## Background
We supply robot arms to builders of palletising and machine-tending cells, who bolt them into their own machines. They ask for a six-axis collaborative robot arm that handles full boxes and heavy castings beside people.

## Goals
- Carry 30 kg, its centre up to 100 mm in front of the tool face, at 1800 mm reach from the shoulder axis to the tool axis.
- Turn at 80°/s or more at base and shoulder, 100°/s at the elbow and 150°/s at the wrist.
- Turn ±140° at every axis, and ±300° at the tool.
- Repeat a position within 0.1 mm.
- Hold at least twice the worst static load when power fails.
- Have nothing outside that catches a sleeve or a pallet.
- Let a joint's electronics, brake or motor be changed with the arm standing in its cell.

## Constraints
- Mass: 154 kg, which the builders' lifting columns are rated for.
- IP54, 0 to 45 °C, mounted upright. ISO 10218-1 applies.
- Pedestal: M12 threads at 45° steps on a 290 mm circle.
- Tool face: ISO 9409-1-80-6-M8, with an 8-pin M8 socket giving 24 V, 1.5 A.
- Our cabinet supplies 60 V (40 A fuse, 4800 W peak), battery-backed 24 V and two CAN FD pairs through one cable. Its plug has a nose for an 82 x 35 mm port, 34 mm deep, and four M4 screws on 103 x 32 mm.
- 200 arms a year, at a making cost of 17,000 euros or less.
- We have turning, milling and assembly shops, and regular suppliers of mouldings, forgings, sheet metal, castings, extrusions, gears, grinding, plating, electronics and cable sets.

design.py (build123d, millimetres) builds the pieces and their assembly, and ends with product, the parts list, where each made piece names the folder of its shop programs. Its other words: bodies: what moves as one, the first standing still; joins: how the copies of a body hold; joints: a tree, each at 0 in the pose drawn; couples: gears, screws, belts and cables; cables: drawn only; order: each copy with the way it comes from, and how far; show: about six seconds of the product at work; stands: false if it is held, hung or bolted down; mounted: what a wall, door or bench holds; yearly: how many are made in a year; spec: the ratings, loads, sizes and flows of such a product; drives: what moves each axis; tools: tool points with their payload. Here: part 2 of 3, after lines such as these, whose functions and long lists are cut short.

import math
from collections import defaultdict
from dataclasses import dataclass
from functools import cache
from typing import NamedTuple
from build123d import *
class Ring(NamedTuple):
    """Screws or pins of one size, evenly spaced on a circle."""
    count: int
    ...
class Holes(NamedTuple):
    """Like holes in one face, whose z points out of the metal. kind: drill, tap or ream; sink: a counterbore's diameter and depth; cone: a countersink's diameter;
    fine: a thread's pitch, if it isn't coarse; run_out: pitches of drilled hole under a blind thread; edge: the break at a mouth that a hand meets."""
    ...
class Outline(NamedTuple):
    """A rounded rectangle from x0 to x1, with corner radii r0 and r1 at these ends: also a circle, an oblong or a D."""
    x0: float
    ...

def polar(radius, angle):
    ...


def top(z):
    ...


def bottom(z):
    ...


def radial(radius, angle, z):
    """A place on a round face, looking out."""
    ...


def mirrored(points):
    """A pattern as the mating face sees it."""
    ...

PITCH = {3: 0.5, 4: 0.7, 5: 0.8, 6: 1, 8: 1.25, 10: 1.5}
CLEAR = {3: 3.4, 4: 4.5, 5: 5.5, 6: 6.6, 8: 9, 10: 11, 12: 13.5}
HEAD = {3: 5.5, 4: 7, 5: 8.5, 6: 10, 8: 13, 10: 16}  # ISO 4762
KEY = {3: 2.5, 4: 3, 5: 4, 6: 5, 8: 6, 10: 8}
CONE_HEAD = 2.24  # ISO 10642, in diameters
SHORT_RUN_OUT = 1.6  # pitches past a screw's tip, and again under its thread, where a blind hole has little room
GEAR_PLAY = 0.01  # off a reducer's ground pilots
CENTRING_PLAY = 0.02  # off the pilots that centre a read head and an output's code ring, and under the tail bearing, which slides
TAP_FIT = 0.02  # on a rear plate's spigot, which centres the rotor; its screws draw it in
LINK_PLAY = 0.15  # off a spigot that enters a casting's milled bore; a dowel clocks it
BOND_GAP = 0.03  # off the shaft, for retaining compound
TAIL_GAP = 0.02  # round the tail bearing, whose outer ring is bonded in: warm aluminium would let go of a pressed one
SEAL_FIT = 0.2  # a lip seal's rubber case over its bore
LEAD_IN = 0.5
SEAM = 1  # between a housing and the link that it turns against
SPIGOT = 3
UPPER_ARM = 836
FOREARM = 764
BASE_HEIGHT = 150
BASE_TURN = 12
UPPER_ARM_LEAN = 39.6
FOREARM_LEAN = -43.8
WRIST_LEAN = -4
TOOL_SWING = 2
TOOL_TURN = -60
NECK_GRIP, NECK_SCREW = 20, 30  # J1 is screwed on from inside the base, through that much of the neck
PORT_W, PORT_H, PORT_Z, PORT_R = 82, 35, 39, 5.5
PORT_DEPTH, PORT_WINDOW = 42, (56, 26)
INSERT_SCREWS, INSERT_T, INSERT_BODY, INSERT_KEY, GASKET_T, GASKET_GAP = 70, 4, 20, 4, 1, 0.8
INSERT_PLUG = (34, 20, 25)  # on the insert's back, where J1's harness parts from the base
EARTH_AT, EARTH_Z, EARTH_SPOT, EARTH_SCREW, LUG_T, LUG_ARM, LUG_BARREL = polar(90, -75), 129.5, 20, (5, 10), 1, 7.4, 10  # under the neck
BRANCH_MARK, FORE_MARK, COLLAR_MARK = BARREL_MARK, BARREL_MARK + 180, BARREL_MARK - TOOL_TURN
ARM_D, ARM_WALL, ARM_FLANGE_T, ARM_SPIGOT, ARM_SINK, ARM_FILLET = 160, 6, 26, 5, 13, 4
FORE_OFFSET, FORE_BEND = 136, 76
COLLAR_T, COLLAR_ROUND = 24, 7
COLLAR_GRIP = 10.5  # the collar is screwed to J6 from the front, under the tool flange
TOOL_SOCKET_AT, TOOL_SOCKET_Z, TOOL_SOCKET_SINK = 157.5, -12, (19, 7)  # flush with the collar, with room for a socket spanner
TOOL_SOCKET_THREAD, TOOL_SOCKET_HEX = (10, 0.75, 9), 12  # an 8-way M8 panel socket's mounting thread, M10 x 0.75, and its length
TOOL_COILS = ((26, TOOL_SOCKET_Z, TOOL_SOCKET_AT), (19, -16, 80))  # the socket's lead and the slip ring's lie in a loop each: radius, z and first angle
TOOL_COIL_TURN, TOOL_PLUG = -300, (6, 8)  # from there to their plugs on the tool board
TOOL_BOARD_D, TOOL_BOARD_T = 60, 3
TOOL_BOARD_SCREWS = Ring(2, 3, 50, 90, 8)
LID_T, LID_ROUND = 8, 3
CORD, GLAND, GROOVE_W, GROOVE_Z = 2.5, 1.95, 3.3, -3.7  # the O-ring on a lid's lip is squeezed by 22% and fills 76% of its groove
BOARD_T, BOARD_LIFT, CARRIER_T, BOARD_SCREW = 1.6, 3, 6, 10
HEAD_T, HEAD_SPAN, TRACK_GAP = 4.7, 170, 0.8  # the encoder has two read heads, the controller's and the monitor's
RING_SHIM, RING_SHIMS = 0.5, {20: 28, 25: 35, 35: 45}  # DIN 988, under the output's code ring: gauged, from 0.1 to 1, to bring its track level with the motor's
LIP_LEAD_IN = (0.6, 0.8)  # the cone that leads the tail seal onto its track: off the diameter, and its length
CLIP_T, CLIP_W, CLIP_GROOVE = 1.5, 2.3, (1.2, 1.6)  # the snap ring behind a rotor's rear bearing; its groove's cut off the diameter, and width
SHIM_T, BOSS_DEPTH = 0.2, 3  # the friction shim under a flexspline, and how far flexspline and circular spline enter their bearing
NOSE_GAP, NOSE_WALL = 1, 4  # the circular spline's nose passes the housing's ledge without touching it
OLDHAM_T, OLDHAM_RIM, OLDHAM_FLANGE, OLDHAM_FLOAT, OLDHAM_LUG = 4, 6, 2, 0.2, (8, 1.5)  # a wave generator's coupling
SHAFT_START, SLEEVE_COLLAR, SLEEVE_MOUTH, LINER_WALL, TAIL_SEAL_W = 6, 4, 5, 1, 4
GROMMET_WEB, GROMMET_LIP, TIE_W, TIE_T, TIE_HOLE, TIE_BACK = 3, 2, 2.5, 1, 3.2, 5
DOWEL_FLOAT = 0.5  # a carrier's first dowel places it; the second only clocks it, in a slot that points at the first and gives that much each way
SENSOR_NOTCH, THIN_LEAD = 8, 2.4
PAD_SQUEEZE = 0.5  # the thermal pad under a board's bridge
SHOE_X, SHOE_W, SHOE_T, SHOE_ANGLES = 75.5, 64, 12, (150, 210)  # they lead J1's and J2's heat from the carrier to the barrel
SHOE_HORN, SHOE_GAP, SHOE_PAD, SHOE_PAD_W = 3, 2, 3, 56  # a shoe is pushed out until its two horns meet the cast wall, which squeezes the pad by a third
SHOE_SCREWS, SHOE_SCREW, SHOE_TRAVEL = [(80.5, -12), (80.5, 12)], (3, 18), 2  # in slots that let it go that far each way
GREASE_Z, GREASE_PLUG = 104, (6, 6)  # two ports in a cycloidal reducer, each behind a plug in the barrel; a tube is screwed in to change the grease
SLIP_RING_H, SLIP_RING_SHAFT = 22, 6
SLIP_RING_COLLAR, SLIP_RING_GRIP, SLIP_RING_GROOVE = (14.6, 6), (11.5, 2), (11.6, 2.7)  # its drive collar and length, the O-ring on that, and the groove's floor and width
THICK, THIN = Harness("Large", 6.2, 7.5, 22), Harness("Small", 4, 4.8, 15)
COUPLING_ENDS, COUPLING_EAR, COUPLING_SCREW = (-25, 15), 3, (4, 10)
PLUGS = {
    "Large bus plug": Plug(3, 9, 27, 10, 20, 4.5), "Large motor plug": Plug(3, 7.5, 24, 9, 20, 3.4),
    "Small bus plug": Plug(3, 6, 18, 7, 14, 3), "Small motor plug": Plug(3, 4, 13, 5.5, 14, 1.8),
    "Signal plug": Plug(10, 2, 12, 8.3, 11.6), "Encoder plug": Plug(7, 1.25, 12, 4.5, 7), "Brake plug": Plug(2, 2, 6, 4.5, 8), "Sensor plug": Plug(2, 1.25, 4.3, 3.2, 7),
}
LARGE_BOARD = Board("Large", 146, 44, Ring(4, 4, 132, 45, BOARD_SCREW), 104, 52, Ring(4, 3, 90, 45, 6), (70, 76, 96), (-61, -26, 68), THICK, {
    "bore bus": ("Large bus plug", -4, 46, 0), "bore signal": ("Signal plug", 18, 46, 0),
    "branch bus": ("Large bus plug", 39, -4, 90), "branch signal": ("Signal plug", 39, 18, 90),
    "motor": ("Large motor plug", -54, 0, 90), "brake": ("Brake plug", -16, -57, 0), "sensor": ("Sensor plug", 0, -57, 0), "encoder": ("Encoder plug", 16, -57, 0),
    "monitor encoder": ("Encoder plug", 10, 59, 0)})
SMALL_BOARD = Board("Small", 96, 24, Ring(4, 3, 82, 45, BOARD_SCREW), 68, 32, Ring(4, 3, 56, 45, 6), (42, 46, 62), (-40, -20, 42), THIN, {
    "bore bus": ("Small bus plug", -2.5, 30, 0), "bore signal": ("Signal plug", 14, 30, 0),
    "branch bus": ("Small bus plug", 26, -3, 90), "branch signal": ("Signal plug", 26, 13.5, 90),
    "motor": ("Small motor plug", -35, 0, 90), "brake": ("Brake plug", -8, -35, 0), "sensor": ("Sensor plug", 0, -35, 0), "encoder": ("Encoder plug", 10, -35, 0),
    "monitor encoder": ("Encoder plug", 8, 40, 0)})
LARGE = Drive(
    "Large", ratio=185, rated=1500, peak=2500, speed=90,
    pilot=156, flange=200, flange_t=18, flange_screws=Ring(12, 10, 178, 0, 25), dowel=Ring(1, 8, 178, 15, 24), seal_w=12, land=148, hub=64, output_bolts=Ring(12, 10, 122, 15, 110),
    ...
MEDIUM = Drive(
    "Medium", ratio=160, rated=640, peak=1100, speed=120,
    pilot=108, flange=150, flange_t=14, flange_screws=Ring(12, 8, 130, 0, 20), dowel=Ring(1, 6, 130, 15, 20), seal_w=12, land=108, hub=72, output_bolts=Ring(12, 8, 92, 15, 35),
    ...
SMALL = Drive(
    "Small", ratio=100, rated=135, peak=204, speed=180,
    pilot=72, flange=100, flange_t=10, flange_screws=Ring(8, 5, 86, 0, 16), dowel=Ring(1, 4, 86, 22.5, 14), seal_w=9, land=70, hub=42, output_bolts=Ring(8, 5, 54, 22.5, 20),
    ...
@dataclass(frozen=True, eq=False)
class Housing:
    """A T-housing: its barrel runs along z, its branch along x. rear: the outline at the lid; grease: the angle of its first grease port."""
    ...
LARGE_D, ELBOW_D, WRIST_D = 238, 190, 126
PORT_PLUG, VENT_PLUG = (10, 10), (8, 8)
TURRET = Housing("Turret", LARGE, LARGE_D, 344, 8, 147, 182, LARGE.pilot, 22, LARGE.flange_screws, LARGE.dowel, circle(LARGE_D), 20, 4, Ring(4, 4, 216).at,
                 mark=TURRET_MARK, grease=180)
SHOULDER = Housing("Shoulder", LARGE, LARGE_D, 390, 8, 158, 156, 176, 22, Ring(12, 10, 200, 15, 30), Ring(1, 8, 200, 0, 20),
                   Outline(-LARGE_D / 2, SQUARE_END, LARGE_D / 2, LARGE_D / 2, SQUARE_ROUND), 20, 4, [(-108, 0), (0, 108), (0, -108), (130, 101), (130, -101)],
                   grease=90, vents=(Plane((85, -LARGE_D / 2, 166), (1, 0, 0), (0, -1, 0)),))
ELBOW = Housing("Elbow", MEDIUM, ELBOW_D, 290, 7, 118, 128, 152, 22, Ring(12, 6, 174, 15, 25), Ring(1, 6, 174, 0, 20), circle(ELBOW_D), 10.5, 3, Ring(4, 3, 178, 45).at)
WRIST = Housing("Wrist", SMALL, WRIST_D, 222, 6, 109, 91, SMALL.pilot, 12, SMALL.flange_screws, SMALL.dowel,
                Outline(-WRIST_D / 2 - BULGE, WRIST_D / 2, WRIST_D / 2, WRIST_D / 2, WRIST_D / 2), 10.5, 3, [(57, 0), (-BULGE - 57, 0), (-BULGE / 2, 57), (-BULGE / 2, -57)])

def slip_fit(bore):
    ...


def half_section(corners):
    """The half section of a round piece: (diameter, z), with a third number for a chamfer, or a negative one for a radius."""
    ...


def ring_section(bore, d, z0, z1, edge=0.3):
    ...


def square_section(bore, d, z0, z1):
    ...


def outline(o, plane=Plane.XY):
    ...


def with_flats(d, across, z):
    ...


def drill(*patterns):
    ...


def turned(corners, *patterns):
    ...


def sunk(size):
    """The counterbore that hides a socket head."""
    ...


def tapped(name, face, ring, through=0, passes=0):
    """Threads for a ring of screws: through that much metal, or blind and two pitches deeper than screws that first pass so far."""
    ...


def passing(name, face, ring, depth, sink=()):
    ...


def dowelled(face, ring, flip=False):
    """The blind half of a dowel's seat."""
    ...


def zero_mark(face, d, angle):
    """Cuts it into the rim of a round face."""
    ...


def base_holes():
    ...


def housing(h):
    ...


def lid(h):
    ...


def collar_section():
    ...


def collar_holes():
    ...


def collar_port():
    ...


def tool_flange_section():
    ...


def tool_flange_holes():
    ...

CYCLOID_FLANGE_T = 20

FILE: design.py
def output_flange_section(j):
    pilot, hub, seat = j.pilot - LINK_PLAY, j.hub - GEAR_PLAY, SHAFT_START - SLEEVE_COLLAR - 0.2
    return [(j.sleeve_seat, -SPIGOT, LEAD_IN), (pilot, -SPIGOT, LEAD_IN), (pilot, 0), (j.flange, 0, 0.3), (j.flange, j.flange_t, 1), (j.land, j.flange_t), (j.land, j.z_out, 0.3),
            (hub, j.z_out), (hub, j.z_hub, LEAD_IN), (j.journal, j.z_hub, 0.3), (j.journal, seat), (j.sleeve_seat, seat)]


def output_flange_holes(j, reach=0):
    """reach: how far screws enter it that come from the link's side, as at the arm's two ends; their holes are blind, so that the joint stays shut when it is taken off."""
    ring, pin = j.flange_screws, j.dowel
    if reach:
        holes = [Holes("link screws", "tap", bottom(0), ring.at, ring.size, round(reach + SHORT_RUN_OUT * PITCH[ring.size], 1), False, run_out=SHORT_RUN_OUT),
                 Holes("dowel", "ream", bottom(0), mirrored(pin.at), pin.size, pin.length / 2 + 0.5, False)]
    else:
        holes = [passing("link screws", top(j.flange_t), ring, j.flange_t, sunk(ring.size)), Holes("dowel", "ream", bottom(0), mirrored(pin.at), pin.size, j.flange_t)]
    holes.append(tapped("output bolts", bottom(-SPIGOT), j.output_bolts, j.z_out + SPIGOT))
    return holes + ([tapped("flexspline screws", top(j.z_hub), j.cup_screws, passes=j.boss_t + SHIM_T)] if j.strain_wave else [])


def shaft_rounds(j):
    """The output shaft's ground diameters: its seat in the flange, the tail seal's track, the end of that track's lead-in, and the one seat of code ring and tail bearing."""
    return j.journal - BOND_GAP, j.journal, j.journal - LIP_LEAD_IN[0], j.tail_bearing[0] - CENTRING_PLAY


def output_shaft_section(j):
    """It is bonded into the flange. The output's code ring stops on its shim at the last shoulder; the tail bearing has none, and floats on the shaft."""
    (seat, track, cone, tail), z = shaft_rounds(j), j.z_tail - 3 * TAIL_SEAL_W
    return [(j.tube_bore, SHAFT_START), (seat, SHAFT_START, 0.3), (seat, j.z_hub), (j.tube, j.z_hub), (j.tube, z), (track, z + 0.5), (track, j.z_shim - LIP_LEAD_IN[1]),
            (cone, j.z_shim), (tail, j.z_shim), (tail, j.z_tip, 0.3), (j.tube_bore, j.z_tip, 0.3)]


def sleeve_section(j):
    """Lines the bore's mouth, where the harness bends; its collar is shut in between flange and shaft."""
    bore, body, collar, z0, z1 = j.tube_bore - 2 * LINER_WALL, j.sleeve_seat - 0.2, j.journal - 0.2, -SPIGOT - SLEEVE_MOUTH, SHAFT_START - 0.1
    return [(bore, z0, -1), (body, z0, 0.3), (body, z1 - SLEEVE_COLLAR), (collar, z1 - SLEEVE_COLLAR), (collar, z1, 0.3), (bore, z1, LEAD_IN)]


def rotor_shaft_section(j):
    """The rear bearing locates it both ways, between a shoulder and a snap ring; the front one floats on the wave spring."""
    (front, rear), seat = j.journals, j.rotor[0] - BOND_GAP
    ahead, behind = j.front_bearing[0] + 4, j.rear_bearing[0] + 4
    collar = max(ahead, j.rotor[0] + 4)
    nose = [(j.track, j.z_nose, LEAD_IN)] if j.strain_wave else [(j.nose, j.z_nose, 1), (j.nose, j.z_motor + 1), (j.track, j.z_motor + 1, 1)]
    shoulder = [(ahead, j.z_room), (ahead, j.z_room + 2), (collar, j.z_room + 2, 0.3)] if collar > ahead else [(collar, j.z_room, 0.3)]
    abutment = [(seat, j.z_leads + 2, LEAD_IN), (behind, j.z_leads + 2), (behind, j.z_bearing, 0.3)] if seat > behind + 1 else [(seat, j.z_bearing, 0.3)]
    return [(j.shaft_bore, j.z_nose, LEAD_IN), *nose, (j.track, j.z_spring), (front, j.z_spring + 1), (front, j.z_room), *shoulder, (collar, j.z_stack - 1, 0.3), (seat, j.z_stack - 1), *abutment,
            (rear, j.z_bearing), (rear, j.z_disc, 0.3), (j.brake_seat, j.z_disc), (j.brake_seat, j.z_ring, 0.3), (j.ring_seat - BOND_GAP, j.z_ring), (j.ring_seat - BOND_GAP, j.z_tail, 0.3),
            (j.tail_seal, j.z_tail, 0.3), (j.tail_seal, j.z_tail - TAIL_SEAL_W), (j.shaft_bore, j.z_tail - TAIL_SEAL_W)]


def rotor_shaft_flats(j):
    """Across, and from z to z: for the brake's hub, and for the cycloidal reducer's eccentric."""
    return [(j.brake_flats, j.z_disc, j.z_ring)] + ([] if j.strain_wave else [(j.nose_flats, j.z_motor - 2, j.z_nose)])


def rotor_shaft_holes(j):
    return [tapped("wave generator screws", bottom(j.z_nose), j.wave_screws, passes=wave_web(j))] if j.strain_wave else []


def wave_web(j):
    """The length of the wave generator's hub ahead of the rotor shaft: through the cam, the Oldham ring and its own flange."""
    return 2 * j.wave_screws.size + OLDHAM_T + OLDHAM_FLANGE


def rotor_shaft(j):
    with BuildPart() as shaft:
        revolve(half_section(rotor_shaft_section(j)), Axis.Z)
        revolve(half_section(square_section(j.clip, j.journals[1] + 2, j.z_brake, j.z_brake + CLIP_GROOVE[1])), Axis.Z, mode=Mode.SUBTRACT)
        for across, z0, z1 in rotor_shaft_flats(j):
            with Locations(*[(side * (across / 2 + 5), 0, (z0 + z1) / 2) for side in (-1, 1)]):
                Box(10, across, abs(z1 - z0), mode=Mode.SUBTRACT)
        drill(*rotor_shaft_holes(j))
    return shaft.part


def outer_ring(size):
    """The bore of a shoulder that bears only on a ball bearing's outer ring."""
    return math.ceil((size[0] + size[1]) / 2)


def motor_case_section(j):
    seat, web, z_flange = j.front_bearing[1], outer_ring(j.front_bearing), j.z_motor + j.case_flange_t
    return [(j.gear_spigot, j.z_motor, LEAD_IN), (j.case_flange, j.z_motor, LEAD_IN), (j.case_flange, z_flange, 0.3), (j.case, z_flange), (j.case, j.z_end, 0.3),
            (j.stator, j.z_end, LEAD_IN), (j.stator, j.z_stack), (j.stator - 2, j.z_stack), (j.stator - 2, j.z_room), (seat, j.z_room, LEAD_IN), (seat, j.z_spring),
            (web, j.z_spring), (web, j.z_spring - 2), (seat, j.z_spring - 2), (seat, j.z_seal, LEAD_IN), (j.gear_spigot, j.z_seal)]


def lead_notches(j):
    """Angle and width: the ways out for the motor's leads, and for its thermistor's."""
    return [(180, j.notch), (270, SENSOR_NOTCH)]


def notch(angle, width, z):
    """Cuts through a round wall, from z up."""
    with Locations(Rot(0, 0, angle) * Pos(0, 0, z)):
        add(Solid.make_box(LARGE_D, width, LARGE_D, Plane((0, -width / 2, 0))), mode=Mode.SUBTRACT)


def motor_case_holes(j):
    return [passing("motor screws", bottom(j.z_motor), j.motor_screws, j.case_flange_t), tapped("rear plate screws", top(j.z_end), j.plate_screws, passes=j.plate_t)]


def motor_case(j):
    with BuildPart() as case:
        revolve(half_section(motor_case_section(j)), Axis.Z)
        for angle, width in lead_notches(j):
            notch(angle, width, j.z_leads + 0.5)
        drill(*motor_case_holes(j))
    return case.part


WINDOWS = (0, 90, 180, 270)


def rear_plate_section(j):
    """A cup round the brake, whose wall is cut into four legs for the carrier; the brake clamps the bearing in its seat."""
    seat, shoulder, spigot = j.rear_bearing[1], outer_ring(j.rear_bearing), j.stator + TAP_FIT
    return [(shoulder, j.z_rear, 0.3), (spigot, j.z_rear, LEAD_IN), (spigot, j.z_end), (j.plate, j.z_end, 0.3), (j.plate, j.z_carrier, 0.3), (j.legs, j.z_carrier, LEAD_IN), (j.legs, j.z_plate),
            (j.brake + 0.1, j.z_plate, LEAD_IN), (j.brake + 0.1, j.z_brake), (seat, j.z_brake, LEAD_IN), (seat, j.z_bearing), (shoulder, j.z_bearing)]


def rear_plate_holes(j):
    legs, front = top(j.z_carrier), j.plate_screws
    return {"legs": [tapped("carrier screws", legs, j.carrier_screws, passes=CARRIER_T - sunk(3)[1]), dowelled(legs, j.carrier_dowels)],
            "front": [Holes("screws", "drill", bottom(j.z_rear), mirrored(front.at), CLEAR[front.size], j.z_plate - j.z_rear),
                      Holes("brake screws", "tap", bottom(j.z_rear), mirrored(j.brake_screws.at), j.brake_screws.size, j.z_brake - j.z_rear)]}


def rear_plate(j):
    with BuildPart() as plate:
        revolve(half_section(rear_plate_section(j)), Axis.Z)
        for angle in WINDOWS:
            notch(angle, j.window, j.z_plate)
        drill(*(h for holes in rear_plate_holes(j).values() for h in holes))
    return plate.part


def carrier_section(j):
    """Its hub centres the read heads outside, and the output shaft's tail bearing inside."""
    hub, seat, room, hole, web = j.board.head_bore - CENTRING_PLAY, j.tail_bearing[1] + TAIL_GAP, outer_ring(j.tail_bearing), j.harness.grommet, j.z_deck - GROMMET_WEB
    return [(seat, j.z_support, 0.3), (hub, j.z_support, 0.3), (hub, j.z_carrier), (j.carrier, j.z_carrier, LEAD_IN), (j.carrier, j.z_deck, LEAD_IN), (hole, j.z_deck, 0.3), (hole, web),
            (room, web), (room, j.z_tip), (seat, j.z_tip)]


def shoe_places():
    return [Rot(0, 0, angle) * Pos(0, 0, LARGE.z_deck) for angle in SHOE_ANGLES]


def carrier_holes(j):
    face, b = top(j.z_deck), j.board
    holes = [passing("screws", face, j.carrier_screws, CARRIER_T, sunk(3)), passing("read head screws", face, b.head_screws, CARRIER_T, sunk(b.head_screws.size)),
             Holes("dowel", "ream", face, j.carrier_dowels.at[:1], j.carrier_dowels.size, CARRIER_T), tapped("board screws", face, b.posts, CARRIER_T),
             Holes("cable tie", "drill", face, j.tie_at, TIE_HOLE, CARRIER_T)]
    shoes = [tuple((at * Pos(*p)).position)[:2] for at in shoe_places() for p in SHOE_SCREWS]
    return holes + [Holes("heat shoe screws", "tap", face, shoes, SHOE_SCREW[0], CARRIER_T)] * (j is LARGE)


def dowel_slot(j):
    """Its outline, and the radius and angle of its middle."""
    pins = j.carrier_dowels
    r = (pins.size + CENTRING_PLAY) / 2
    return Outline(-DOWEL_FLOAT - r, DOWEL_FLOAT + r, r, r, r), pins.circle / 2, pins.start + 180


def encoder_carrier(j):
    o, radius, angle = dowel_slot(j)
    slot = outline(o)
    with BuildPart() as carrier:
        revolve(half_section(carrier_section(j)), Axis.Z)
        drill(*carrier_holes(j))
        with BuildSketch(top(j.z_deck)):
            with PolarLocations(radius, 1, angle):
                add(slot)
        extrude(amount=CARRIER_T, dir=(0, 0, -1), mode=Mode.SUBTRACT)
    return carrier.part


SHOE_R = TURRET.d / 2 - TURRET.wall - SHOE_GAP


def shoe_slot():
    r = CLEAR[SHOE_SCREW[0]] / 2
    return Outline(-SHOE_TRAVEL - r, SHOE_TRAVEL + r, r, r, r)


def shoe_strip(radius, width):
    """From the heat shoe's inner edge out to that radius."""
    with BuildSketch() as strip:
        with Locations((SHOE_X, 0)):
            Rectangle(radius, width, align=(Align.MIN, Align.CENTER))
        Circle(radius, mode=Mode.INTERSECT)
    return strip.sketch


def make_heat_shoe():
    between, slot = SHOE_W - 2 * SHOE_HORN, outline(shoe_slot())
    with BuildPart() as shoe:
        extrude(shoe_strip(SHOE_R + SHOE_GAP, SHOE_W), SHOE_T)
        extrude(shoe_strip(SHOE_R + SHOE_PAD, between) - shoe_strip(SHOE_R, between), SHOE_T, (0, 0, 1), mode=Mode.SUBTRACT)
        with BuildSketch():
            with Locations(*SHOE_SCREWS):
                add(slot)
        extrude(amount=SHOE_T, dir=(0, 0, 1), mode=Mode.SUBTRACT)
    return shoe.part


def disc(d, bore, thickness, holes):
    with BuildPart() as piece:
        with BuildSketch():
            Circle(d / 2)
            Circle(bore / 2, mode=Mode.SUBTRACT)
            for points, size in holes:
                with Locations(*points):
                    Circle(size / 2, mode=Mode.SUBTRACT)
        extrude(amount=thickness)
    return piece.part


def board_hole(b):
    return {3: 3.2, 4: 4.3}[b.posts.size]


def drive_board(b):
    with BuildPart() as board:
        add(disc(b.d, b.bore, BOARD_T, [(b.posts.at, board_hole(b))]))
        with BuildSketch():
            for kind, x, y, angle in b.sockets.values():
                if PLUGS[kind].hole:
                    with Locations(Pos(x, y) * Rot(0, 0, angle)), Locations(*PLUGS[kind].pins_at):
                        Circle(PLUGS[kind].hole / 2)
        extrude(amount=BOARD_T, mode=Mode.SUBTRACT)
    return board.part


def race(bore, split, d, z0, z1, inner):
    """One ring of a bearing; the rolling elements are a rib on the inner one."""
    z, rib = (z0 + z1) / 2, min((z1 - z0) / 4, (d - split) / 4)
    gap = 0 if inner else 0.1
    track = [(split + gap, z0), (split + gap, z - rib), (split + 2 * rib + gap, z), (split + gap, z + rib), (split + gap, z1)]
    return [(bore, z0, LEAD_IN), *track, (bore, z1, LEAD_IN)] if inner else [(d, z0, LEAD_IN), *track, (d, z1, LEAD_IN)]


def ball_bearing(size, inner):
    bore, d, width = size
    return turned(race(bore, (bore + d) / 2 - 1, d, 0, width, inner))


def crossed_roller(j, inner):
    """The outer ring has a ground recess for the circular spline's nose."""
    ring, face = (j.output_bolts, top(j.z_ledge)) if inner else (j.case_screws, bottom(j.z_out))
    *section, edge, rim = race(j.hub, j.land + 2, slip_fit(j.bore), j.z_out, j.z_ledge, inner)
    pilot, floor = j.ledge_bore - NOSE_GAP, j.z_ledge - BOSS_DEPTH - 0.5
    back = [edge] if inner else [(edge[0], floor), (pilot, floor), (pilot, j.z_ledge, LEAD_IN)]
    return turned([*section, *back, rim], passing("screws", face, ring, j.z_ledge - j.z_out, sunk(ring.size)))


def circular_spline_holes(j):
    return [tapped("case screws", bottom(j.z_back), j.case_screws, j.z_motor - j.z_back), tapped("motor screws", top(j.z_motor), j.motor_screws, j.z_motor - j.z_back)]


def gland(bore, cord, z, into):
    """The corners of an O-ring's groove in a face, from the inside outward; into: 1 if the metal lies above. It squeezes the ring by a quarter."""
    mean, width, floor = bore + cord, 1.35 * cord, z + into * 0.75 * cord
    return [(mean - width, z), (mean - width, floor), (mean + width, floor), (mean + width, z)]


def face_ring(bore, cord):
    with BuildPart() as ring:
        Torus((bore + cord) / 2, cord / 2)
    return ring.part


def circular_spline(j):
    """Its nose reaches through the housing's ledge into the bearing's outer ring."""
    pilot, spigot, bore, (front, rear) = j.ledge_bore - NOSE_GAP - GEAR_PLAY, j.gear_spigot - GEAR_PLAY, j.cup + 0.2, j.gear_rings
    inside, z0, z1 = pilot - 2 * NOSE_WALL, j.z_ledge - BOSS_DEPTH, j.z_motor + SPIGOT
    return turned([(bore, j.z_back - 4, LEAD_IN), (inside, j.z_back - 4), (inside, z0), (pilot, z0, LEAD_IN), (pilot, j.z_back), *gland(front, j.cord, j.z_back, 1), (j.case_flange, j.z_back, LEAD_IN),
                   (j.case_flange, j.z_motor, LEAD_IN), *gland(rear, j.cord, j.z_motor, -1)[::-1], (spigot, j.z_motor), (spigot, z1, LEAD_IN), (bore, z1, LEAD_IN)], *circular_spline_holes(j))


def flexspline(j):
    boss, z0, z1 = j.hub - GEAR_PLAY, j.z_ledge + 2.5, j.z_motor + 1
    return turned([(j.tube + 0.6, j.z_cup, 0.3), (boss, j.z_cup, LEAD_IN), (boss, z0), (j.cup - 1, z0, -2), (j.cup - 1, j.z_back - 1), (j.cup, j.z_back), (j.cup, z1), (j.cup - 2.4, z1),
                   (j.cup - 2.4, z0 + 0.7, -1.3), (boss, z0 + 0.7), (boss, j.z_cup + j.boss_t), (j.tube + 0.6, j.z_cup + j.boss_t, 0.3)],
                  passing("screws", top(j.z_cup + j.boss_t), j.cup_screws, j.boss_t))


def friction_shim(j):
    return disc(j.hub - 0.5, j.tube + 0.6, SHIM_T, [(j.cup_screws.at, CLEAR[j.cup_screws.size])])


def oldham_sizes(j):
    """The bore of the coupling's ring and of the cam, the ring's outside, and the ring's two faces."""
    z0 = j.z_nose - wave_web(j) + OLDHAM_FLANGE
    return j.track + 2 * OLDHAM_FLOAT, j.track + 2 * OLDHAM_RIM, z0, z0 + OLDHAM_T


def oldham_lugs(j, end, play=0):
    """The pair that enters the ring's front face (end 0), or square to it the pair that enters its back (1); with play, their slots."""
    (bore, d, *faces), (width, height) = oldham_sizes(j), OLDHAM_LUG
    with BuildPart() as lugs:
        with BuildSketch(top(faces[end])):
            Circle(d / 2 + 10 * play)
            Circle(bore / 2 - 10 * play, mode=Mode.SUBTRACT)
            Rectangle(2 * d, width + play, rotation=90 * end, mode=Mode.INTERSECT)
        extrude(amount=(height + 10 * play) * (1 - 2 * end))
    return lugs.part


def oldham_hub(j):
    """It is screwed to the rotor shaft, and keeps ring and cam between its flange and its lip."""
    (_, d, z, _), z0, seat, lugs = oldham_sizes(j), j.z_nose - wave_web(j), j.track + BOND_GAP, oldham_lugs(j, 0)
    with BuildPart() as hub:
        revolve(half_section([(j.shaft_bore, z0, 0.3), (d, z0, LEAD_IN), (d, z), (j.track, z), (j.track, j.z_nose - 1), (j.track + 4, j.z_nose - 1), (j.track + 4, j.z_motor),
                              (seat, j.z_motor, LEAD_IN), (seat, j.z_nose), (j.shaft_bore, j.z_nose)]), Axis.Z)
        add(lugs)
        drill(passing("screws", bottom(z0), j.wave_screws, wave_web(j)))
    return hub.part


def oldham_ring(j):
    slots = [oldham_lugs(j, end, 2 * GEAR_PLAY) for end in (0, 1)]
    with BuildPart() as ring:
        revolve(half_section(square_section(*oldham_sizes(j))), Axis.Z)
        add(slots, mode=Mode.SUBTRACT)
    return ring.part


def wave_generator(j):
    """The cam with its thin bearing."""
    (bore, _, _, z0), lugs = oldham_sizes(j), oldham_lugs(j, 1)
    with BuildPart() as cam:
        revolve(half_section([(bore, z0), (j.cup - 2.6, z0, 1), (j.cup - 2.6, j.z_motor, LEAD_IN), (bore + 4, j.z_motor), (bore + 4, j.z_nose - 1), (bore, j.z_nose - 1)]), Axis.Z)
        add(lugs)
    return cam.part


def cycloid_holes(j):
    return [tapped("motor screws", top(j.z_motor), j.motor_screws, passes=j.case_flange_t),
            *(Holes("grease port", "tap", radial((j.ledge_bore - LINK_PLAY) / 2, a, GREASE_Z), [(0, 0)], GREASE_PLUG[0], (j.ledge_bore - j.cup) / 2) for a in (0, 90))]


def cycloid_bearings(j, gap):
    """The running face between the cycloidal reducer's case and carrier, with its two angular-contact bearings."""
    d, z0, z1 = j.cup + gap, j.z_out + 12, j.z_motor - 14
    return [(d, z0 - 6), (d + 10, z0), (d, z0 + 6), (d, z1 - 6), (d + 10, z1), (d, z1 + 6)]


def make_cycloid_case():
    """The motor is centred on its rear spigot, so its body only slips into the housing."""
    j = LARGE
    body, spigot, z0, z1, (front, rear) = j.ledge_bore - LINK_PLAY, j.gear_spigot - GEAR_PLAY, j.z_ledge - CYCLOID_FLANGE_T, j.z_motor + SPIGOT, j.gear_rings
    return turned([(j.cup + 0.2, j.z_out + 2), *cycloid_bearings(j, 0.2), (j.cup + 0.2, z1), (spigot, z1, LEAD_IN), (spigot, j.z_motor), *gland(rear, j.cord, j.z_motor, -1),
                   (body, j.z_motor, 1), (body, j.z_ledge), *gland(front, j.cord, j.z_ledge, -1), (j.bore - 2, j.z_ledge, 1), (j.bore - 2, z0, 1), (body - 2, z0), (body - 2, j.z_out + 2, 1)],
                  passing("screws", bottom(z0), j.case_screws, CYCLOID_FLANGE_T), *cycloid_holes(j))


def cycloid_eccentrics(j, gap):
    d, z = j.front_bearing[0] + 10 + gap, (j.z_out + j.z_motor) / 2
    return [(d, j.z_hub + 2 - gap), (d, z - 16 - gap), (d + 12, z - 16 - gap), (d + 12, z + 16 + gap), (d, z + 16 + gap), (d, j.z_motor - 3)]


def make_cycloid_carrier():
    j = LARGE
    z1 = j.z_motor - 3
    return turned([(j.hub, j.z_out, LEAD_IN), (j.cup, j.z_out, LEAD_IN), *cycloid_bearings(j, 0), (j.cup, z1), *cycloid_eccentrics(j, 0.2)[::-1], (j.hub, j.z_hub + 1.8)],
                  passing("output bolts", top(z1), j.output_bolts, z1 - j.z_out, sunk(j.output_bolts.size)))


def make_cycloid_eccentric():
    j = LARGE
    with BuildPart() as shaft:
        revolve(half_section([(j.shaft_bore, j.z_hub + 2), *cycloid_eccentrics(j, 0), (j.shaft_bore, j.z_motor - 3)]), Axis.Z)
        extrude(with_flats(j.nose + 0.06, j.nose_flats + 0.1, j.z_nose - 1), 30, mode=Mode.SUBTRACT)
    return shaft.part


def lip_seal(shaft, d, width):
    """Its open side, +z, faces the grease."""
    lip, case, heel = shaft - 0.4, d - min(3, (d - shaft) / 3), shaft + min(3.5, (d - shaft) / 2)  # the lip is stretched onto the shaft
    return turned([(shaft + 1, 0), (d + SEAL_FIT, 0, LEAD_IN), (d + SEAL_FIT, width, LEAD_IN), (case, width), (case, 1.5), (heel, 1.5), (heel - 1, width - 1), (shaft + 1, width - 1),
                   (lip, width - 2), (shaft + 1, width - 3)])


def o_ring(h):
    """As it lies stretched in the lid's groove."""
    middle = h.opening.grown(CORD / 2 - GLAND)
    with BuildPart() as ring:
        with BuildSketch(Plane.XZ) as cord:
            with Locations((middle.x1, GROOVE_Z)):
                Circle(CORD / 2)
        if middle.x1 - middle.x0 == 2 * middle.half:
            revolve(cord.sketch, Axis.Z)
        else:
            sweep(cord.sketch, outline(middle, top(GROOVE_Z)).wire())
    return ring.part


def grommet(w):
    lip, end = w.grommet + 2 * GROMMET_LIP, GROMMET_WEB + GROMMET_LIP  # it is slit to each hole, to go over the wires; the slits aren't drawn
    return turned([(0, -GROMMET_LIP), (lip, -GROMMET_LIP, 1), (lip, 0), (w.grommet, 0), (w.grommet, GROMMET_WEB), (lip, GROMMET_WEB), (lip, end, 1), (0, end)],
                  *(Holes("wire", "drill", top(end), [at], d, end + GROMMET_LIP) for d, _, at in w.wires.values()))


def liner(j):
    return turned(square_section(j.tube_bore - 2 * LINER_WALL, slip_fit(j.tube_bore), SHAFT_START, j.z_tip))


def slip_ring_drum(gap):
    z = SMALL.z_deck
    return [(SLIP_RING_SHAFT + gap, z - gap / 2), (SLIP_RING_SHAFT + 2 + gap, z - gap / 2), (SLIP_RING_SHAFT + 2 + gap, z + 15 + gap / 2), (0, z + 15 + gap / 2)]


def make_slip_ring_case():
    """It takes the grommet's place in J6's carrier."""
    d, z, under = THIN.grommet - BOND_GAP, SMALL.z_deck, SMALL.z_deck - GROMMET_WEB
    return turned([(SLIP_RING_SHAFT + 0.2, under), *slip_ring_drum(0.2), (0, z + SLIP_RING_H), (d, z + SLIP_RING_H, LEAD_IN), (d, z + 2), (d + 4, z + 2), (d + 4, z), (d, z), (d, under, 0.3)])


def make_slip_ring_rotor():
    """The O-ring on the collar at its end grips in the liner, so that no lead has to turn it, and gives where the two stand off centre."""
    (collar, length), (floor, width), z = SLIP_RING_COLLAR, SLIP_RING_GROOVE, SMALL.z_support
    z0, z1 = z - (length + width) / 2, z - (length - width) / 2
    return turned([(0, z - length), (collar, z - length, 1), (collar, z0), (floor, z0), (floor, z1), (collar, z1), (collar, z), (SLIP_RING_SHAFT, z), *slip_ring_drum(0)])


def coupling(c):
    """Plug and socket together, simplified; it stands on the face that its ear is screwed to."""
    w, (z0, z1), size = c.harness, COUPLING_ENDS, COUPLING_SCREW[0]
    x, y = c.screws[1]
    with BuildPart() as piece:
        with BuildSketch(top(z0)):
            with Locations((c.offset, 0)):
                RectangleRounded(w.bus + 8, 2 * w.half + 4, 2)
        extrude(amount=z1 - z0)
        with BuildSketch():
            with Locations(((c.offset + x + size) / 2, 0)):
                RectangleRounded(x + size - c.offset, 2 * (y + size), size)
        extrude(amount=COUPLING_EAR)
        drill(Holes("screws", "drill", top(COUPLING_EAR), c.screws, CLEAR[size], COUPLING_EAR))
    return piece.part

def cable_tie(j):
    """As it is laid: down through the carrier, round the wires, and up again. The carrier lies on z = 0."""
    (x, y), r, half = j.tie_at[1], j.board.branch.bus / 2, j.board.branch.half
    start = x - TIE_W / 2
    with BuildPart() as tie:
        with BuildSketch():
            RectangleRounded(2 * (j.way + r + TIE_T), 2 * (half + TIE_T), r + TIE_T)
            RectangleRounded(2 * (j.way + r), 2 * half, r, mode=Mode.SUBTRACT)
            split(bisect_by=Plane.YZ.offset(start), keep=Keep.TOP)
        extrude(amount=-TIE_W)
        with BuildSketch(Plane.YZ.offset(start)):
            Rectangle(2 * (half + TIE_T), CARRIER_T + TIE_T, align=(Align.CENTER, Align.MIN))
            Rectangle(2 * half, CARRIER_T, align=(Align.CENTER, Align.MIN), mode=Mode.SUBTRACT)
        extrude(amount=TIE_W)
        with Locations((x, y, 0)):
            Box(4.5, 4.5, 4, align=(Align.CENTER, Align.CENTER, Align.MAX))  # its lock
    return tie.part


def thermal_pad(b):
    """It is cut back round the pins of the motor's socket."""
    (x0, x1, width), (kind, x, _, _) = b.pad, b.sockets["motor"]
    p = PLUGS[kind]
    with BuildPart() as pad:
        with BuildSketch():
            with Locations((x0, 0)):
                Rectangle(x1 - x0, width, align=(Align.MIN, Align.CENTER))
                Rectangle(x + p.hole - x0, p.length, align=(Align.MIN, Align.CENTER), mode=Mode.SUBTRACT)
        extrude(amount=BOARD_LIFT + PAD_SQUEEZE)
    return pad.part


def make_shoe_pad():
    with BuildPart() as pad:
        extrude(shoe_strip(SHOE_R + SHOE_PAD, SHOE_PAD_W), SHOE_T)
        extrude(shoe_strip(SHOE_R, SHOE_PAD_W), SHOE_T, mode=Mode.SUBTRACT)
    return pad.part


def spacer(b):
    return turned(square_section(board_hole(b), 2 * b.posts.size, -BOARD_LIFT, 0))


def stator(j):
    bore, d = j.rotor[1] + 1, slip_fit(j.stator)
    return turned([(bore, j.z_stack), (bore + 3, j.z_stack), (bore + 3, j.z_stack - j.coil, -2), (d - 4, j.z_stack - j.coil, -2), (d - 4, j.z_stack), (d, j.z_stack, LEAD_IN),
                   (d, j.z_leads, LEAD_IN), (d - 4, j.z_leads), (d - 4, j.z_leads + j.coil, -2), (bore + 3, j.z_leads + j.coil, -2), (bore + 3, j.z_leads), (bore, j.z_leads)])


def brake_disc_size(j):
    return j.brake_screws.circle - 2.5 * j.brake_screws.size, j.z_disc, j.z_disc + 3


def brake_body(j):
    """Friction plate, armature and coil body."""
    (d, z0, z1), bore, plate, end = brake_disc_size(j), j.brake_seat + 8, outer_ring(j.rear_bearing), j.z_brake + j.brake_t
    return turned([(plate, j.z_brake), (j.brake, j.z_brake, LEAD_IN), (j.brake, z0), (j.brake - 2, z0), (j.brake - 2, z1), (j.brake, z1), (j.brake, end, LEAD_IN), (bore, end),
                   (bore, z1 + 0.1), (d + 1, z1 + 0.1), (d + 1, z0 - 0.1), (plate, z0 - 0.1)], passing("screws", top(end), j.brake_screws, j.brake_t))


def brake_disc(j):
    (d, z0, z1), hub = brake_disc_size(j), j.brake_seat + 6
    with BuildPart() as piece:
        revolve(half_section([(0, z0), (d, z0), (d, z1), (hub, z1), (hub, j.z_ring), (0, j.z_ring)]), Axis.Z)
        extrude(with_flats(j.brake_seat + 0.06, j.brake_flats + 0.1, z0), j.z_ring - z0, mode=Mode.SUBTRACT)
    return piece.part


def snap_ring(j):
    with BuildPart() as ring:
        revolve(half_section(square_section(j.clip, j.clip + 2 * CLIP_W, j.z_brake, j.z_brake + CLIP_T)), Axis.Z, 350)
    return ring.part


def puller_holes(j):
    """Two threads in the hub of the motor's code ring, and two in the output's."""
    return tapped("puller", top(j.z_tail), Ring(2, 3, j.brake_seat + 3), j.z_tail - j.z_ring), tapped("puller", top(j.z_track), Ring(2, 3, j.journal + 11, 90), j.z_track - j.z_shim - RING_SHIM)


def motor_ring(j):
    _, inside, d = j.board.tracks
    return turned([(j.ring_seat, j.z_ring, LEAD_IN), (j.brake_seat + 8, j.z_ring), (j.brake_seat + 8, j.z_tail - 1), (d, j.z_tail - 1), (d, j.z_track), (inside, j.z_track), (inside, j.z_tail),
                   (j.ring_seat, j.z_tail)], puller_holes(j)[0])


def head_holes(b):
    return [Holes("screws", "tap", top(0), b.head_screws.at[:2], b.head_screws.size, HEAD_T)]


def read_head(b):
    """Nearly half a ring, about +y; it reads both tracks."""
    with BuildPart() as head:
        revolve(half_section(ring_section(b.head_bore, b.head_d, -HEAD_T, 0)).rotate(Axis.Z, 90 - HEAD_SPAN / 2), Axis.Z, HEAD_SPAN)
        drill(*head_holes(b))
    return head.part


def output_ring(j):
    return turned(ring_section(j.tail_bearing[0], j.board.tracks[0], j.z_shim + RING_SHIM, j.z_track), puller_holes(j)[1])


def ring_shim(j):
    return turned(square_section(j.tail_bearing[0], RING_SHIMS[j.tail_bearing[0]], j.z_shim, j.z_shim + RING_SHIM))


def rotor(j):
    return turned(ring_section(*j.rotor, j.z_stack - 1, j.z_leads + 1, LEAD_IN))


def wave_spring(j):
    return turned(ring_section(outer_ring(j.front_bearing), j.front_bearing[1] - 0.4, j.z_spring, j.z_front))


def hexagon(across, plane):
    with BuildSketch(plane) as shape:
        RegularPolygon(across / 2, 6, major_radius=False)
    return shape.sketch


def screw(size, length):
    """ISO 4762."""
    tip = min(0.12 * size, 0.6)
    with BuildPart() as piece:
        revolve(half_section([(0, -length), (size, -length, tip), (size, 0), (HEAD[size], 0), (HEAD[size], size, size / 10), (0, size)]), Axis.Z)
        extrude(hexagon(KEY[size], top(size)), -0.55 * size, mode=Mode.SUBTRACT)
    return piece.part


def countersunk_screw(size, length):
    """ISO 10642."""
    head = CONE_HEAD * size
    with BuildPart() as piece:
        revolve(half_section([(0, -length), (size, -length, 0.6), (size, (size - head) / 2), (head, 0), (0, 0)]), Axis.Z)
        extrude(hexagon(KEY[size] - 1, Plane.XY), -0.44 * size, mode=Mode.SUBTRACT)
    return piece.part


def set_screw(size, length):
    """ISO 4026."""
    with BuildPart() as piece:
        revolve(half_section([(0, -length), (size, -length, 0.6), (size, 0), (0, 0)]), Axis.Z)
        extrude(hexagon(size / 2, Plane.XY), -0.39 * length, mode=Mode.SUBTRACT)
    return piece.part


def dowel(size, length):
    """ISO 2338."""
    return turned([(0, 0), (size, 0, size / 10), (size, length, size / 10), (0, length)])


def plug(p):
    with BuildPart() as piece:
        Box(p.length, p.width, p.height, align=(Align.CENTER, Align.CENTER, Align.MIN))
        chamfer(piece.edges().filter_by(Axis.Z).group_by(Axis.X)[0], p.width / 4)  # its key
        if p.hole:
            with Locations(*p.pins_at):
                Cylinder(p.hole / 2 - 0.1, BOARD_T + 1.5, align=(Align.CENTER, Align.CENTER, Align.MAX))
    return piece.part


def insert_flange():
    with BuildSketch() as flange:
        RectangleRounded(PORT_W - 2, PORT_H - 2, PORT_R)
        with Locations(*base_holes()["insert"][0].at):
            Circle(CLEAR[4] / 2, mode=Mode.SUBTRACT)
    return flange.sketch


def make_connector_gasket():
    with BuildPart() as gasket:
        extrude(insert_flange(), GASKET_T)
        with BuildSketch():
            RectangleRounded(*PORT_WINDOW, 8.5)
        extrude(amount=GASKET_T, mode=Mode.SUBTRACT)
    return gasket.part


def make_connector_insert():
    width, height = (size - 1 for size in PORT_WINDOW)
    with BuildPart() as insert:
        extrude(insert_flange(), INSERT_T)
        with BuildSketch(top(INSERT_T + 4)):
            RectangleRounded(width, height, 8.5)
        extrude(amount=-INSERT_BODY - INSERT_T - 4)
        with Locations((0, 0, -INSERT_BODY)):
            Box(*INSERT_PLUG, align=(Align.CENTER, Align.CENTER, Align.MAX))  # the harness's plug, which unlatches; the two are one piece here
        with BuildSketch(top(INSERT_T + 4)):
            with Locations((-19, 0), (19, 0), (0, -6)):
                Circle(3)  # the bus's contacts, and earth
            with Locations((0, 5)), GridLocations(4, 4, 8, 1):
                Circle(1.25)  # 24 V, two CAN pairs, torque-off and brake release
        extrude(amount=-8, mode=Mode.SUBTRACT)
        with Locations((width / 5, -height / 2, INSERT_T)):
            Box(INSERT_KEY, INSERT_KEY, 3 * INSERT_KEY, align=(Align.CENTER, Align.CENTER, Align.MIN))  # the key, which meets a plug first and lets it in one way only
    return insert.part


def make_earth_lug():
    with BuildPart() as lug:
        with BuildSketch():
            Circle(EARTH_SCREW[0])
            Rectangle(LUG_ARM, 4.4, align=(Align.MIN, Align.CENTER))
            Circle(EARTH_SCREW[0] / 2 + 0.15, mode=Mode.SUBTRACT)
        extrude(amount=LUG_T)
        with Locations((LUG_ARM, 0)):
            Cylinder(2.4, LUG_BARREL, align=(Align.CENTER, Align.CENTER, Align.MIN))
    return lug.part


def make_tool_socket():
    (size, _, length), height = TOOL_SOCKET_THREAD, TOOL_SOCKET_SINK[1]
    with BuildPart() as socket:
        extrude(hexagon(TOOL_SOCKET_HEX, Plane.XY), 3)
        revolve(half_section([(0, -length), (size, -length, LEAD_IN), (size, 1), (9.5, 1), (9.5, height, LEAD_IN), (7, height), (7, 3), (0, 3)]), Axis.Z)
    return socket.part


def make_tool_board():
    with BuildPart() as board:
        Cylinder(TOOL_BOARD_D / 2, TOOL_BOARD_T, align=(Align.CENTER, Align.CENTER, Align.MIN))
        for radius, z, angle in TOOL_COILS:
            with Locations(Rot(0, 0, angle + TOOL_COIL_TURN) * Pos(radius, 0, 0)):
                Box(*TOOL_PLUG, z + COLLAR_T - SPIGOT + 2, align=(Align.CENTER, Align.MAX, Align.MIN))
        drill(passing("screws", top(TOOL_BOARD_T), TOOL_BOARD_SCREWS, TOOL_BOARD_T))
    return board.part


# ---- The made pieces that share a model
def make_turret_housing():
    return housing(TURRET)


def make_shoulder_housing():
    return housing(SHOULDER)


def make_shoulder_lid():
    return lid(SHOULDER)


def make_elbow_housing():
    return housing(ELBOW)


def make_elbow_lid():
    return lid(ELBOW)


def make_wrist_housing():
    return housing(WRIST)


def make_wrist_lid():
    return lid(WRIST)


def make_tool_collar():
    with BuildPart() as collar:
        revolve(half_section(collar_section()), Axis.Z)
        zero_mark(top(0), WRIST_D, COLLAR_MARK)
        drill(*collar_holes(), collar_port())
    return collar.part


def make_tool_flange():
    return turned(tool_flange_section(), *tool_flange_holes())


def make_base_output_flange():
    return turned(output_flange_section(LARGE), *output_flange_holes(LARGE, NECK_SCREW - NECK_GRIP))


def make_tool_output_flange():
    return turned(output_flange_section(SMALL), *output_flange_holes(SMALL, SMALL.flange_screws.length - COLLAR_GRIP))


def make_large_output_flange():
    return turned(output_flange_section(LARGE), *output_flange_holes(LARGE))


def make_large_output_shaft():
    return turned(output_shaft_section(LARGE))


def make_large_sleeve():
    return turned(sleeve_section(LARGE))


def make_large_rotor_shaft():
    return rotor_shaft(LARGE)


def make_large_motor_case():
    return motor_case(LARGE)


def make_large_rear_plate():
    return rear_plate(LARGE)


def make_large_carrier():
    return encoder_carrier(LARGE)


def make_medium_output_flange():
    return turned(output_flange_section(MEDIUM), *output_flange_holes(MEDIUM))


def make_medium_output_shaft():
    return turned(output_shaft_section(MEDIUM))


def make_medium_sleeve():
    return turned(sleeve_section(MEDIUM))


def make_medium_rotor_shaft():
    return rotor_shaft(MEDIUM)


def make_medium_motor_case():
    return motor_case(MEDIUM)


def make_medium_rear_plate():
    return rear_plate(MEDIUM)


def make_medium_carrier():
    return encoder_carrier(MEDIUM)


def make_small_output_flange():
    return turned(output_flange_section(SMALL), *output_flange_holes(SMALL))


def make_small_output_shaft():
    return turned(output_shaft_section(SMALL))


def make_small_sleeve():
    return turned(sleeve_section(SMALL))


def make_small_rotor_shaft():
    return rotor_shaft(SMALL)


def make_small_motor_case():
    return motor_case(SMALL)


def make_small_rear_plate():
    return rear_plate(SMALL)


def make_small_carrier():
    return encoder_carrier(SMALL)


def make_large_drive_board():
    return drive_board(LARGE_BOARD)


def make_small_drive_board():
    return drive_board(SMALL_BOARD)


# ---- Where everything stands
def frame(origin, x, z):
    return Location(Plane(origin, x, z))


def leaning(angle):
    x, z = polar(1, 90 - angle)
    return Vector(x, 0, z)


def spot(at, x=0, y=0, z=0):
    return (at * Pos(x, y, z)).position


def axis(at):
    return spot(at, z=1) - at.position


def listed(v):
    return [round(c, 4) for c in v]


SIDEWAYS = Vector(0, 1, 0)
BASE_AT = Rot(0, 0, BASE_TURN)
J1_AT = frame((0, 0, BASE_HEIGHT), SIDEWAYS, (0, 0, 1))
J2_AT = frame(spot(J1_AT, TURRET.branch_face, 0, TURRET.branch_z), leaning(UPPER_ARM_LEAN), SIDEWAYS)
J3_AT = frame(spot(J2_AT, UPPER_ARM, 0, SHOULDER.branch_z - ELBOW.branch_z), -leaning(UPPER_ARM_LEAN), SIDEWAYS)
FOREARM_AT = frame(J3_AT.position, leaning(FOREARM_LEAN), SIDEWAYS)
J4_AT = frame(spot(FOREARM_AT, FOREARM, 0, WRIST.branch_z - FORE_OFFSET), -leaning(FOREARM_LEAN), -SIDEWAYS)
J5_AT = frame(spot(J4_AT, z=-WRIST.branch_face) + leaning(WRIST_LEAN) * WRIST.branch_z, -SIDEWAYS, -leaning(WRIST_LEAN))
TOOL_AXIS = leaning(WRIST_LEAN + 90) * polar(1, TOOL_SWING)[0] + SIDEWAYS * polar(1, TOOL_SWING)[1]
J6_AT = frame(spot(J5_AT, z=-WRIST.branch_face) - TOOL_AXIS * WRIST.branch_z, -leaning(WRIST_LEAN), TOOL_AXIS)
TOOL_AT = J6_AT * Rot(0, 0, TOOL_TURN)
LUG_AT = BASE_AT * frame((*EARTH_AT, EARTH_Z), SIDEWAYS, (0, 0, -1))


class Joint(NamedTuple):
    """at and body: the housing's frame and link; out and other: those of the output; travel: each way from zero; angle: in this pose."""
    name: str
    housing: Housing
    look: str
    at: Location
    body: str
    out: Location
    other: str
    travel: float
    angle: float

    @property
    def branch(self):
        return self.at * Location(self.housing.branch)


J1 = Joint("J1", TURRET, "Turret", J1_AT, "turret", BASE_AT * Pos(0, 0, BASE_HEIGHT), "base", 180, -BASE_TURN)
J2 = Joint("J2", SHOULDER, "Shoulder", J2_AT, "upper arm", J1.branch, "turret", 175, UPPER_ARM_LEAN)
J3 = Joint("J3", ELBOW, "Elbow", J3_AT, "upper arm", FOREARM_AT, "forearm", 160, FOREARM_LEAN - UPPER_ARM_LEAN)
J6 = Joint("J6", WRIST, "Tool", J6_AT, "wrist 2", TOOL_AT, "tool", 360, 0)
J5 = Joint("J5", WRIST, "Wrist", J5_AT, "wrist 1", J6.branch, "wrist 2", 180, -90 - TOOL_SWING)  # at its zero the tool points along J4, away from the forearm
J4 = Joint("J4", WRIST, "Wrist", J4_AT, "forearm", J5.branch, "wrist 1", 180, FOREARM_LEAN - WRIST_LEAN)
JOINTS = (J1, J2, J3, J4, J5, J6)

PLACES, BODIES, JOINS, DRIVES, COUPLES, HOSTS = defaultdict(list), defaultdict(list, base=[]), [], [], [], {}


def place(name, body, at):
    PLACES[name].append(at)
    BODIES[body].append(f"{name}-{len(PLACES[name])}")
    return BODIES[body][-1]


def copies(name, piece):
    return [at * piece for at in PLACES[name]]


def step(names, way=None, travel=0):
    names = [names] if isinstance(names, str) else names
    return {"put": names, "from": listed(way), "travel": travel} if way else {"put": names}


def group(name, steps, way=None, travel=0):
    """Built aside, then put in."""
    return [{"group": name, "steps": steps}, step("@" + name, way, travel)]


def fasten(body, at, seat, points, size, length, kind="Screw", travel=0):
    """The step that drives screws whose heads bear on the plane seat."""
    at = at * Location(seat)
    return step([place(f"{kind} M{size}x{length}", body, at * Pos(x, y)) for x, y in points], axis(at), travel or length + 10)


def screw_ring(body, at, seat, ring, travel=0):
    return fasten(body, at, seat, ring.at, ring.size, ring.length, travel=travel)


def pin(body, at, ring, into):
    names = [place(f"Dowel {ring.size}x{ring.length}", body, at * Pos(*p, -ring.length / 2)) for p in ring.at]
    JOINS.extend([name, into, "press"] for name in names)  # m6 in a reamed hole
    return step(names, axis(at), ring.length)


def port_plug(body, at, size):
    return step(place("Plug M%dx%d" % size, body, at * Pos(0, 0, -1)), axis(at), 15)


def build_joint(joint, casing, link=None):
    """Places a joint's pieces and gives its steps, as far as the encoder. It is built up through the open lid: J1 and J6 on the bench, as their links are screwed on
    from the other side; J2 to J5 on the link that their output turns, as the skin at their seams is unbroken."""
    h, at, out, body, other, spin = joint.housing, joint.at, joint.out, joint.body, joint.other, joint.name + " rotor"
    j, up, down, deep = h.drive, axis(joint.at), -axis(joint.at), h.length + 30
    b, near = j.board, deep - j.z_tail

    def fixed(name, plane=Plane.XY):
        return place(f"{j.name} {name}", body, at * Location(plane))

    def spinning(name, plane=Plane.XY):
        return place(f"{j.name} {name}", spin, at * Location(plane))

    def turning(name, plane=Plane.XY):
        return place(f"{j.name} {name}", other, out * Location(plane))

    def gear_ring(k, z, way):
        """Laid in its groove, from that way."""
        return step(place(f"O-ring {j.gear_rings[k]}x{j.cord:g}", body, at * Pos(0, 0, z - way * j.cord / 4)), up * way, j.z_motor)

    # the output flange with its hollow shaft
    flange = turning("output flange") if link else place("Base output flange" if joint is J1 else "Tool output flange", other, out)
    shaft, lining = turning("output shaft"), turning("liner")
    steps = [step(flange), step(turning("sleeve"), up, j.z_hub + 20), step(shaft, up, j.z_hub + 10), step(lining, up, j.z_tip)]
    if link:
        steps = [pin(other, out, j.dowel, link), *group(joint.name + " output", steps, up, 30), screw_ring(other, out, top(j.flange_t - sunk(j.flange_screws.size)[1]), j.flange_screws)]

    # the housing takes cycloidal reducer or crossed roller, and seal, from the front; a circular spline comes through the open lid
    seal, gear = fixed("output seal", top(SEAM)), [step(casing)]
    if j.strain_wave:
        gear += [step([fixed("crossed roller outer"), turning("crossed roller inner")], down, j.z_ledge + 10),
                 *group(joint.name + " spline", [step(fixed("circular spline")), gear_ring(0, j.z_back, -1), gear_ring(1, j.z_motor, 1)], up, deep),
                 screw_ring(body, at, bottom(j.z_out + sunk(j.case_screws.size)[1]), j.case_screws)]
        seat, gear_in, gear_out = j.z_ledge, spinning("wave generator"), turning("flexspline")
    else:
        seat, gear_in, gear_out, ports = j.z_motor - 3, place("Cycloid eccentric", spin, at), place("Cycloid carrier", other, out), at * Rot(0, 0, h.grease)
        unit = [step([place("Cycloid case", body, ports), gear_out, gear_in]), gear_ring(0, j.z_ledge, 1), gear_ring(1, j.z_motor, 1),
                *(port_plug(body, ports * Location(port.face), GREASE_PLUG) for port in cycloid_holes(j)[1:])]
        gear += [*group(joint.name + " reducer", unit, down, j.z_motor + 10), screw_ring(body, at, bottom(j.z_ledge - CYCLOID_FLANGE_T), j.case_screws),
                 *(port_plug(body, at * Location(port), PORT_PLUG) for port in h.ports)]
    steps += [*group(joint.name + " gear", [*gear, step(seal, down, 30)], up, j.z_tip + 20),
              screw_ring(other, out, top(seat - sunk(j.output_bolts.size)[1]), j.output_bolts, deep)]
    if j.strain_wave:
        steps += [step(turning("friction shim", top(j.z_hub)), up, deep), step(gear_out, up, deep), screw_ring(other, out, top(j.z_cup + j.boss_t), j.cup_screws, deep)]

    # the motor with its brake is built on the bench; each bearing is pressed by its inner ring, and the shaft seal goes in last
    case, shaft_seal, coils, plate = fixed("motor case"), fixed("shaft seal", bottom(j.z_seal + j.shaft_seal_w)), fixed("stator"), fixed("rear plate")
    spindle, magnets, tail_seal, clip, ring = spinning("rotor shaft"), spinning("rotor"), spinning("tail seal", bottom(j.z_tail)), spinning("snap ring"), spinning("motor ring")
    front = [fixed("front bearing outer", top(j.z_front)), spinning("front bearing inner", top(j.z_front))]
    rear = [fixed("rear bearing outer", top(j.z_bearing)), spinning("rear bearing inner", top(j.z_bearing))]
    long = j.z_tail - j.z_nose + 10
    motor = [step(case), step(fixed("wave spring"), up, long), step(coils, up, long),
             *group(joint.name + " spindle", [step(spindle), step(front, down, long), step(magnets, up, long), step(tail_seal, up, 20)], up, long),
             step(plate, up, long), screw_ring(body, at, top(j.z_plate), j.plate_screws, long), step(rear, up, long), step(clip, up, long),
             step([fixed("brake"), spinning("brake disc")], up, long), screw_ring(body, at, top(j.z_brake + j.brake_t), j.brake_screws, long), step(ring, up, 20),
             pin(body, at * Pos(0, 0, j.z_carrier), j.carrier_dowels, plate), step(shaft_seal, down, long)]
    if j.strain_wave:
        motor += [step([gear_in, spinning("Oldham ring"), spinning("Oldham hub")], down, 20), screw_ring(spin, at, bottom(j.z_nose - wave_web(j)), j.wave_screws)]
    steps += [*group(joint.name + " motor", motor, up, deep), screw_ring(body, at, top(j.z_motor + j.case_flange_t), j.motor_screws, deep)]

    # the encoder, whose carrier steadies the output shaft's tail; the step from that shaft's shoulder to the motor's track is gauged, and the shim chosen by it
    track, carrier, tail = turning("output ring"), fixed("carrier"), [fixed("tail bearing outer", top(j.z_support)), turning("tail bearing inner", top(j.z_support))]
    sensor = [step(carrier), step(tail, down, 10), step([place(f"{b.name} read head", body, at * Pos(0, 0, j.z_carrier) * Rot(0, 0, a)) for a in (0, 180)], down, 10),
              screw_ring(body, at, top(j.z_deck - sunk(b.head_screws.size)[1]), b.head_screws)]
    steps += [step(turning("ring shim"), up, near), step(track, up, near), *group(joint.name + " encoder", sensor, up, near),
              screw_ring(body, at, top(j.z_deck - sunk(3)[1]), j.carrier_screws, near)]
    for k, where in enumerate(at * where for where in shoe_places() if j is LARGE):  # lowered inside the lid's rim, slid out until its horns meet the barrel, and screwed down there
        shoe, pad, outward, name = place("Heat shoe", body, where), place("Shoe pad", body, where), spot(where, 1) - where.position, f"{joint.name} shoe {k + 1}"
        JOINS.append([pad, shoe, "glue"])
        steps += [{"group": name, "steps": [step(shoe), step(pad, outward, 10)]}, {"put": ["@" + name], "path": [listed(-outward * h.rim), listed(up * near)]},
                  fasten(body, where, top(SHOE_T), SHOE_SCREWS, *SHOE_SCREW, travel=near)]

    JOINS.extend([a, c, "press"] for a, c in ((seal, casing), (shaft_seal, case), (tail_seal, spindle), (front[1], spindle), (rear[1], spindle), (plate, case)))
    # retaining compound; the two code rings take a removable grade and have puller threads, so that brake and motor can be changed through the lid
    JOINS.extend([a, c, "glue"] for a, c in ((shaft, flange), (lining, shaft), (coils, case), (magnets, spindle), (ring, spindle), (track, shaft), (tail[0], carrier)))
    JOINS.append([clip, spindle, "snap"])
    DRIVES.append({"joint": joint.name, "by": [coils, magnets], "rated": j.rated, "peak": j.peak, "speed": j.speed, "brake": True})
    COUPLES.append({"follows": spin, "drive": joint.name, "ratio": j.ratio if joint in (J1, J2) else -j.ratio, "between": [gear_in, gear_out], "unit": True})
    HOSTS[joint.name] = carrier, lining
    return steps


def close_joint(joint):
    """Once the wires are threaded through its bore and its branch: grommet and tie, the drive board, and the lid."""
    h, at, body, up = joint.housing, joint.at, joint.body, axis(joint.at)
    j, b, (carrier, lining) = h.drive, h.drive.board, HOSTS[joint.name]
    near, mouth = h.length + 30 - j.z_tail, at * Location(h.mouth)
    if joint is J6:
        capsule, drum = place("Slip ring case", body, at), place("Slip ring rotor", joint.other, joint.out)
        ring = place("Slip ring O-ring", joint.other, joint.out * Pos(0, 0, j.z_support - SLIP_RING_COLLAR[1] / 2))
        grip = group("slip ring", [step([capsule, drum]), step(ring, -up, 10)], up, near)
        JOINS.extend([[capsule, carrier, "glue"], [ring, drum, "press"], [ring, lining, "press"]])
    else:
        bush = place(f"{j.harness.name} grommet", body, at * Pos(0, 0, j.z_deck - GROMMET_WEB))
        grip = [step(bush, up, near)]
        JOINS.append([bush, carrier, "snap"])
    tie, pad = place(f"{j.name} cable tie", body, at * Pos(0, 0, j.z_carrier)), place(f"{b.name} thermal pad", body, at * Pos(0, 0, j.z_deck))
    board = place(f"{b.name} drive board", body, at * Pos(0, 0, j.z_board))
    sockets = [place(kind, body, at * Pos(x, y, j.z_board + BOARD_T) * Rot(0, 0, angle)) for kind, x, y, angle in b.sockets.values()]
    spacers = [place(f"{b.name} spacer", body, at * Pos(x, y, j.z_board)) for x, y in b.posts.at]
    cover = [step(place(f"{joint.look} lid", body, mouth)), step(place(f"{h.name} O-ring", body, mouth), -axis(mouth), 10)]
    JOINS.extend([[tie, carrier, "tie"], [pad, carrier, "glue"]])
    JOINS.extend([part, board, "solder"] for part in sockets + spacers)  # a socket is soldered and its plug pulls out; the two are one piece here
    return [*grip, {"put": [tie], "in_place": "tied"}, step(pad, up, near),
            *group(joint.name + " board", [step(board), step(sockets, up, 10), step(spacers, -up, 10)], up, near), screw_ring(body, at, top(j.z_board + BOARD_T), b.posts, near),
            *group(joint.name + " lid", cover, axis(mouth), 20), fasten(body, mouth, top(LID_T - sunk(h.lid_screw)[1]), h.lid_at, h.lid_screw, 10)]


def hang_coupling(c, body, at):
    return [step(place(f"{c.harness.name} coupling", body, at), axis(at), 40), fasten(body, at, top(COUPLING_EAR), c.screws, *COUPLING_SCREW)]


def arm_screws(joint):
    """Each is laid against the tube from the side, and goes along it into its counterbore."""
    ring, at = joint.housing.screws, joint.branch
    names = screw_ring("upper arm", at, top(ARM_FLANGE_T - ARM_SINK), ring)["put"]
    return [{"put": [name], "path": [listed(axis(at) * 200), listed((spot(at, x, y) - at.position) * 12)]} for name, (x, y) in zip(names, ring.at)]
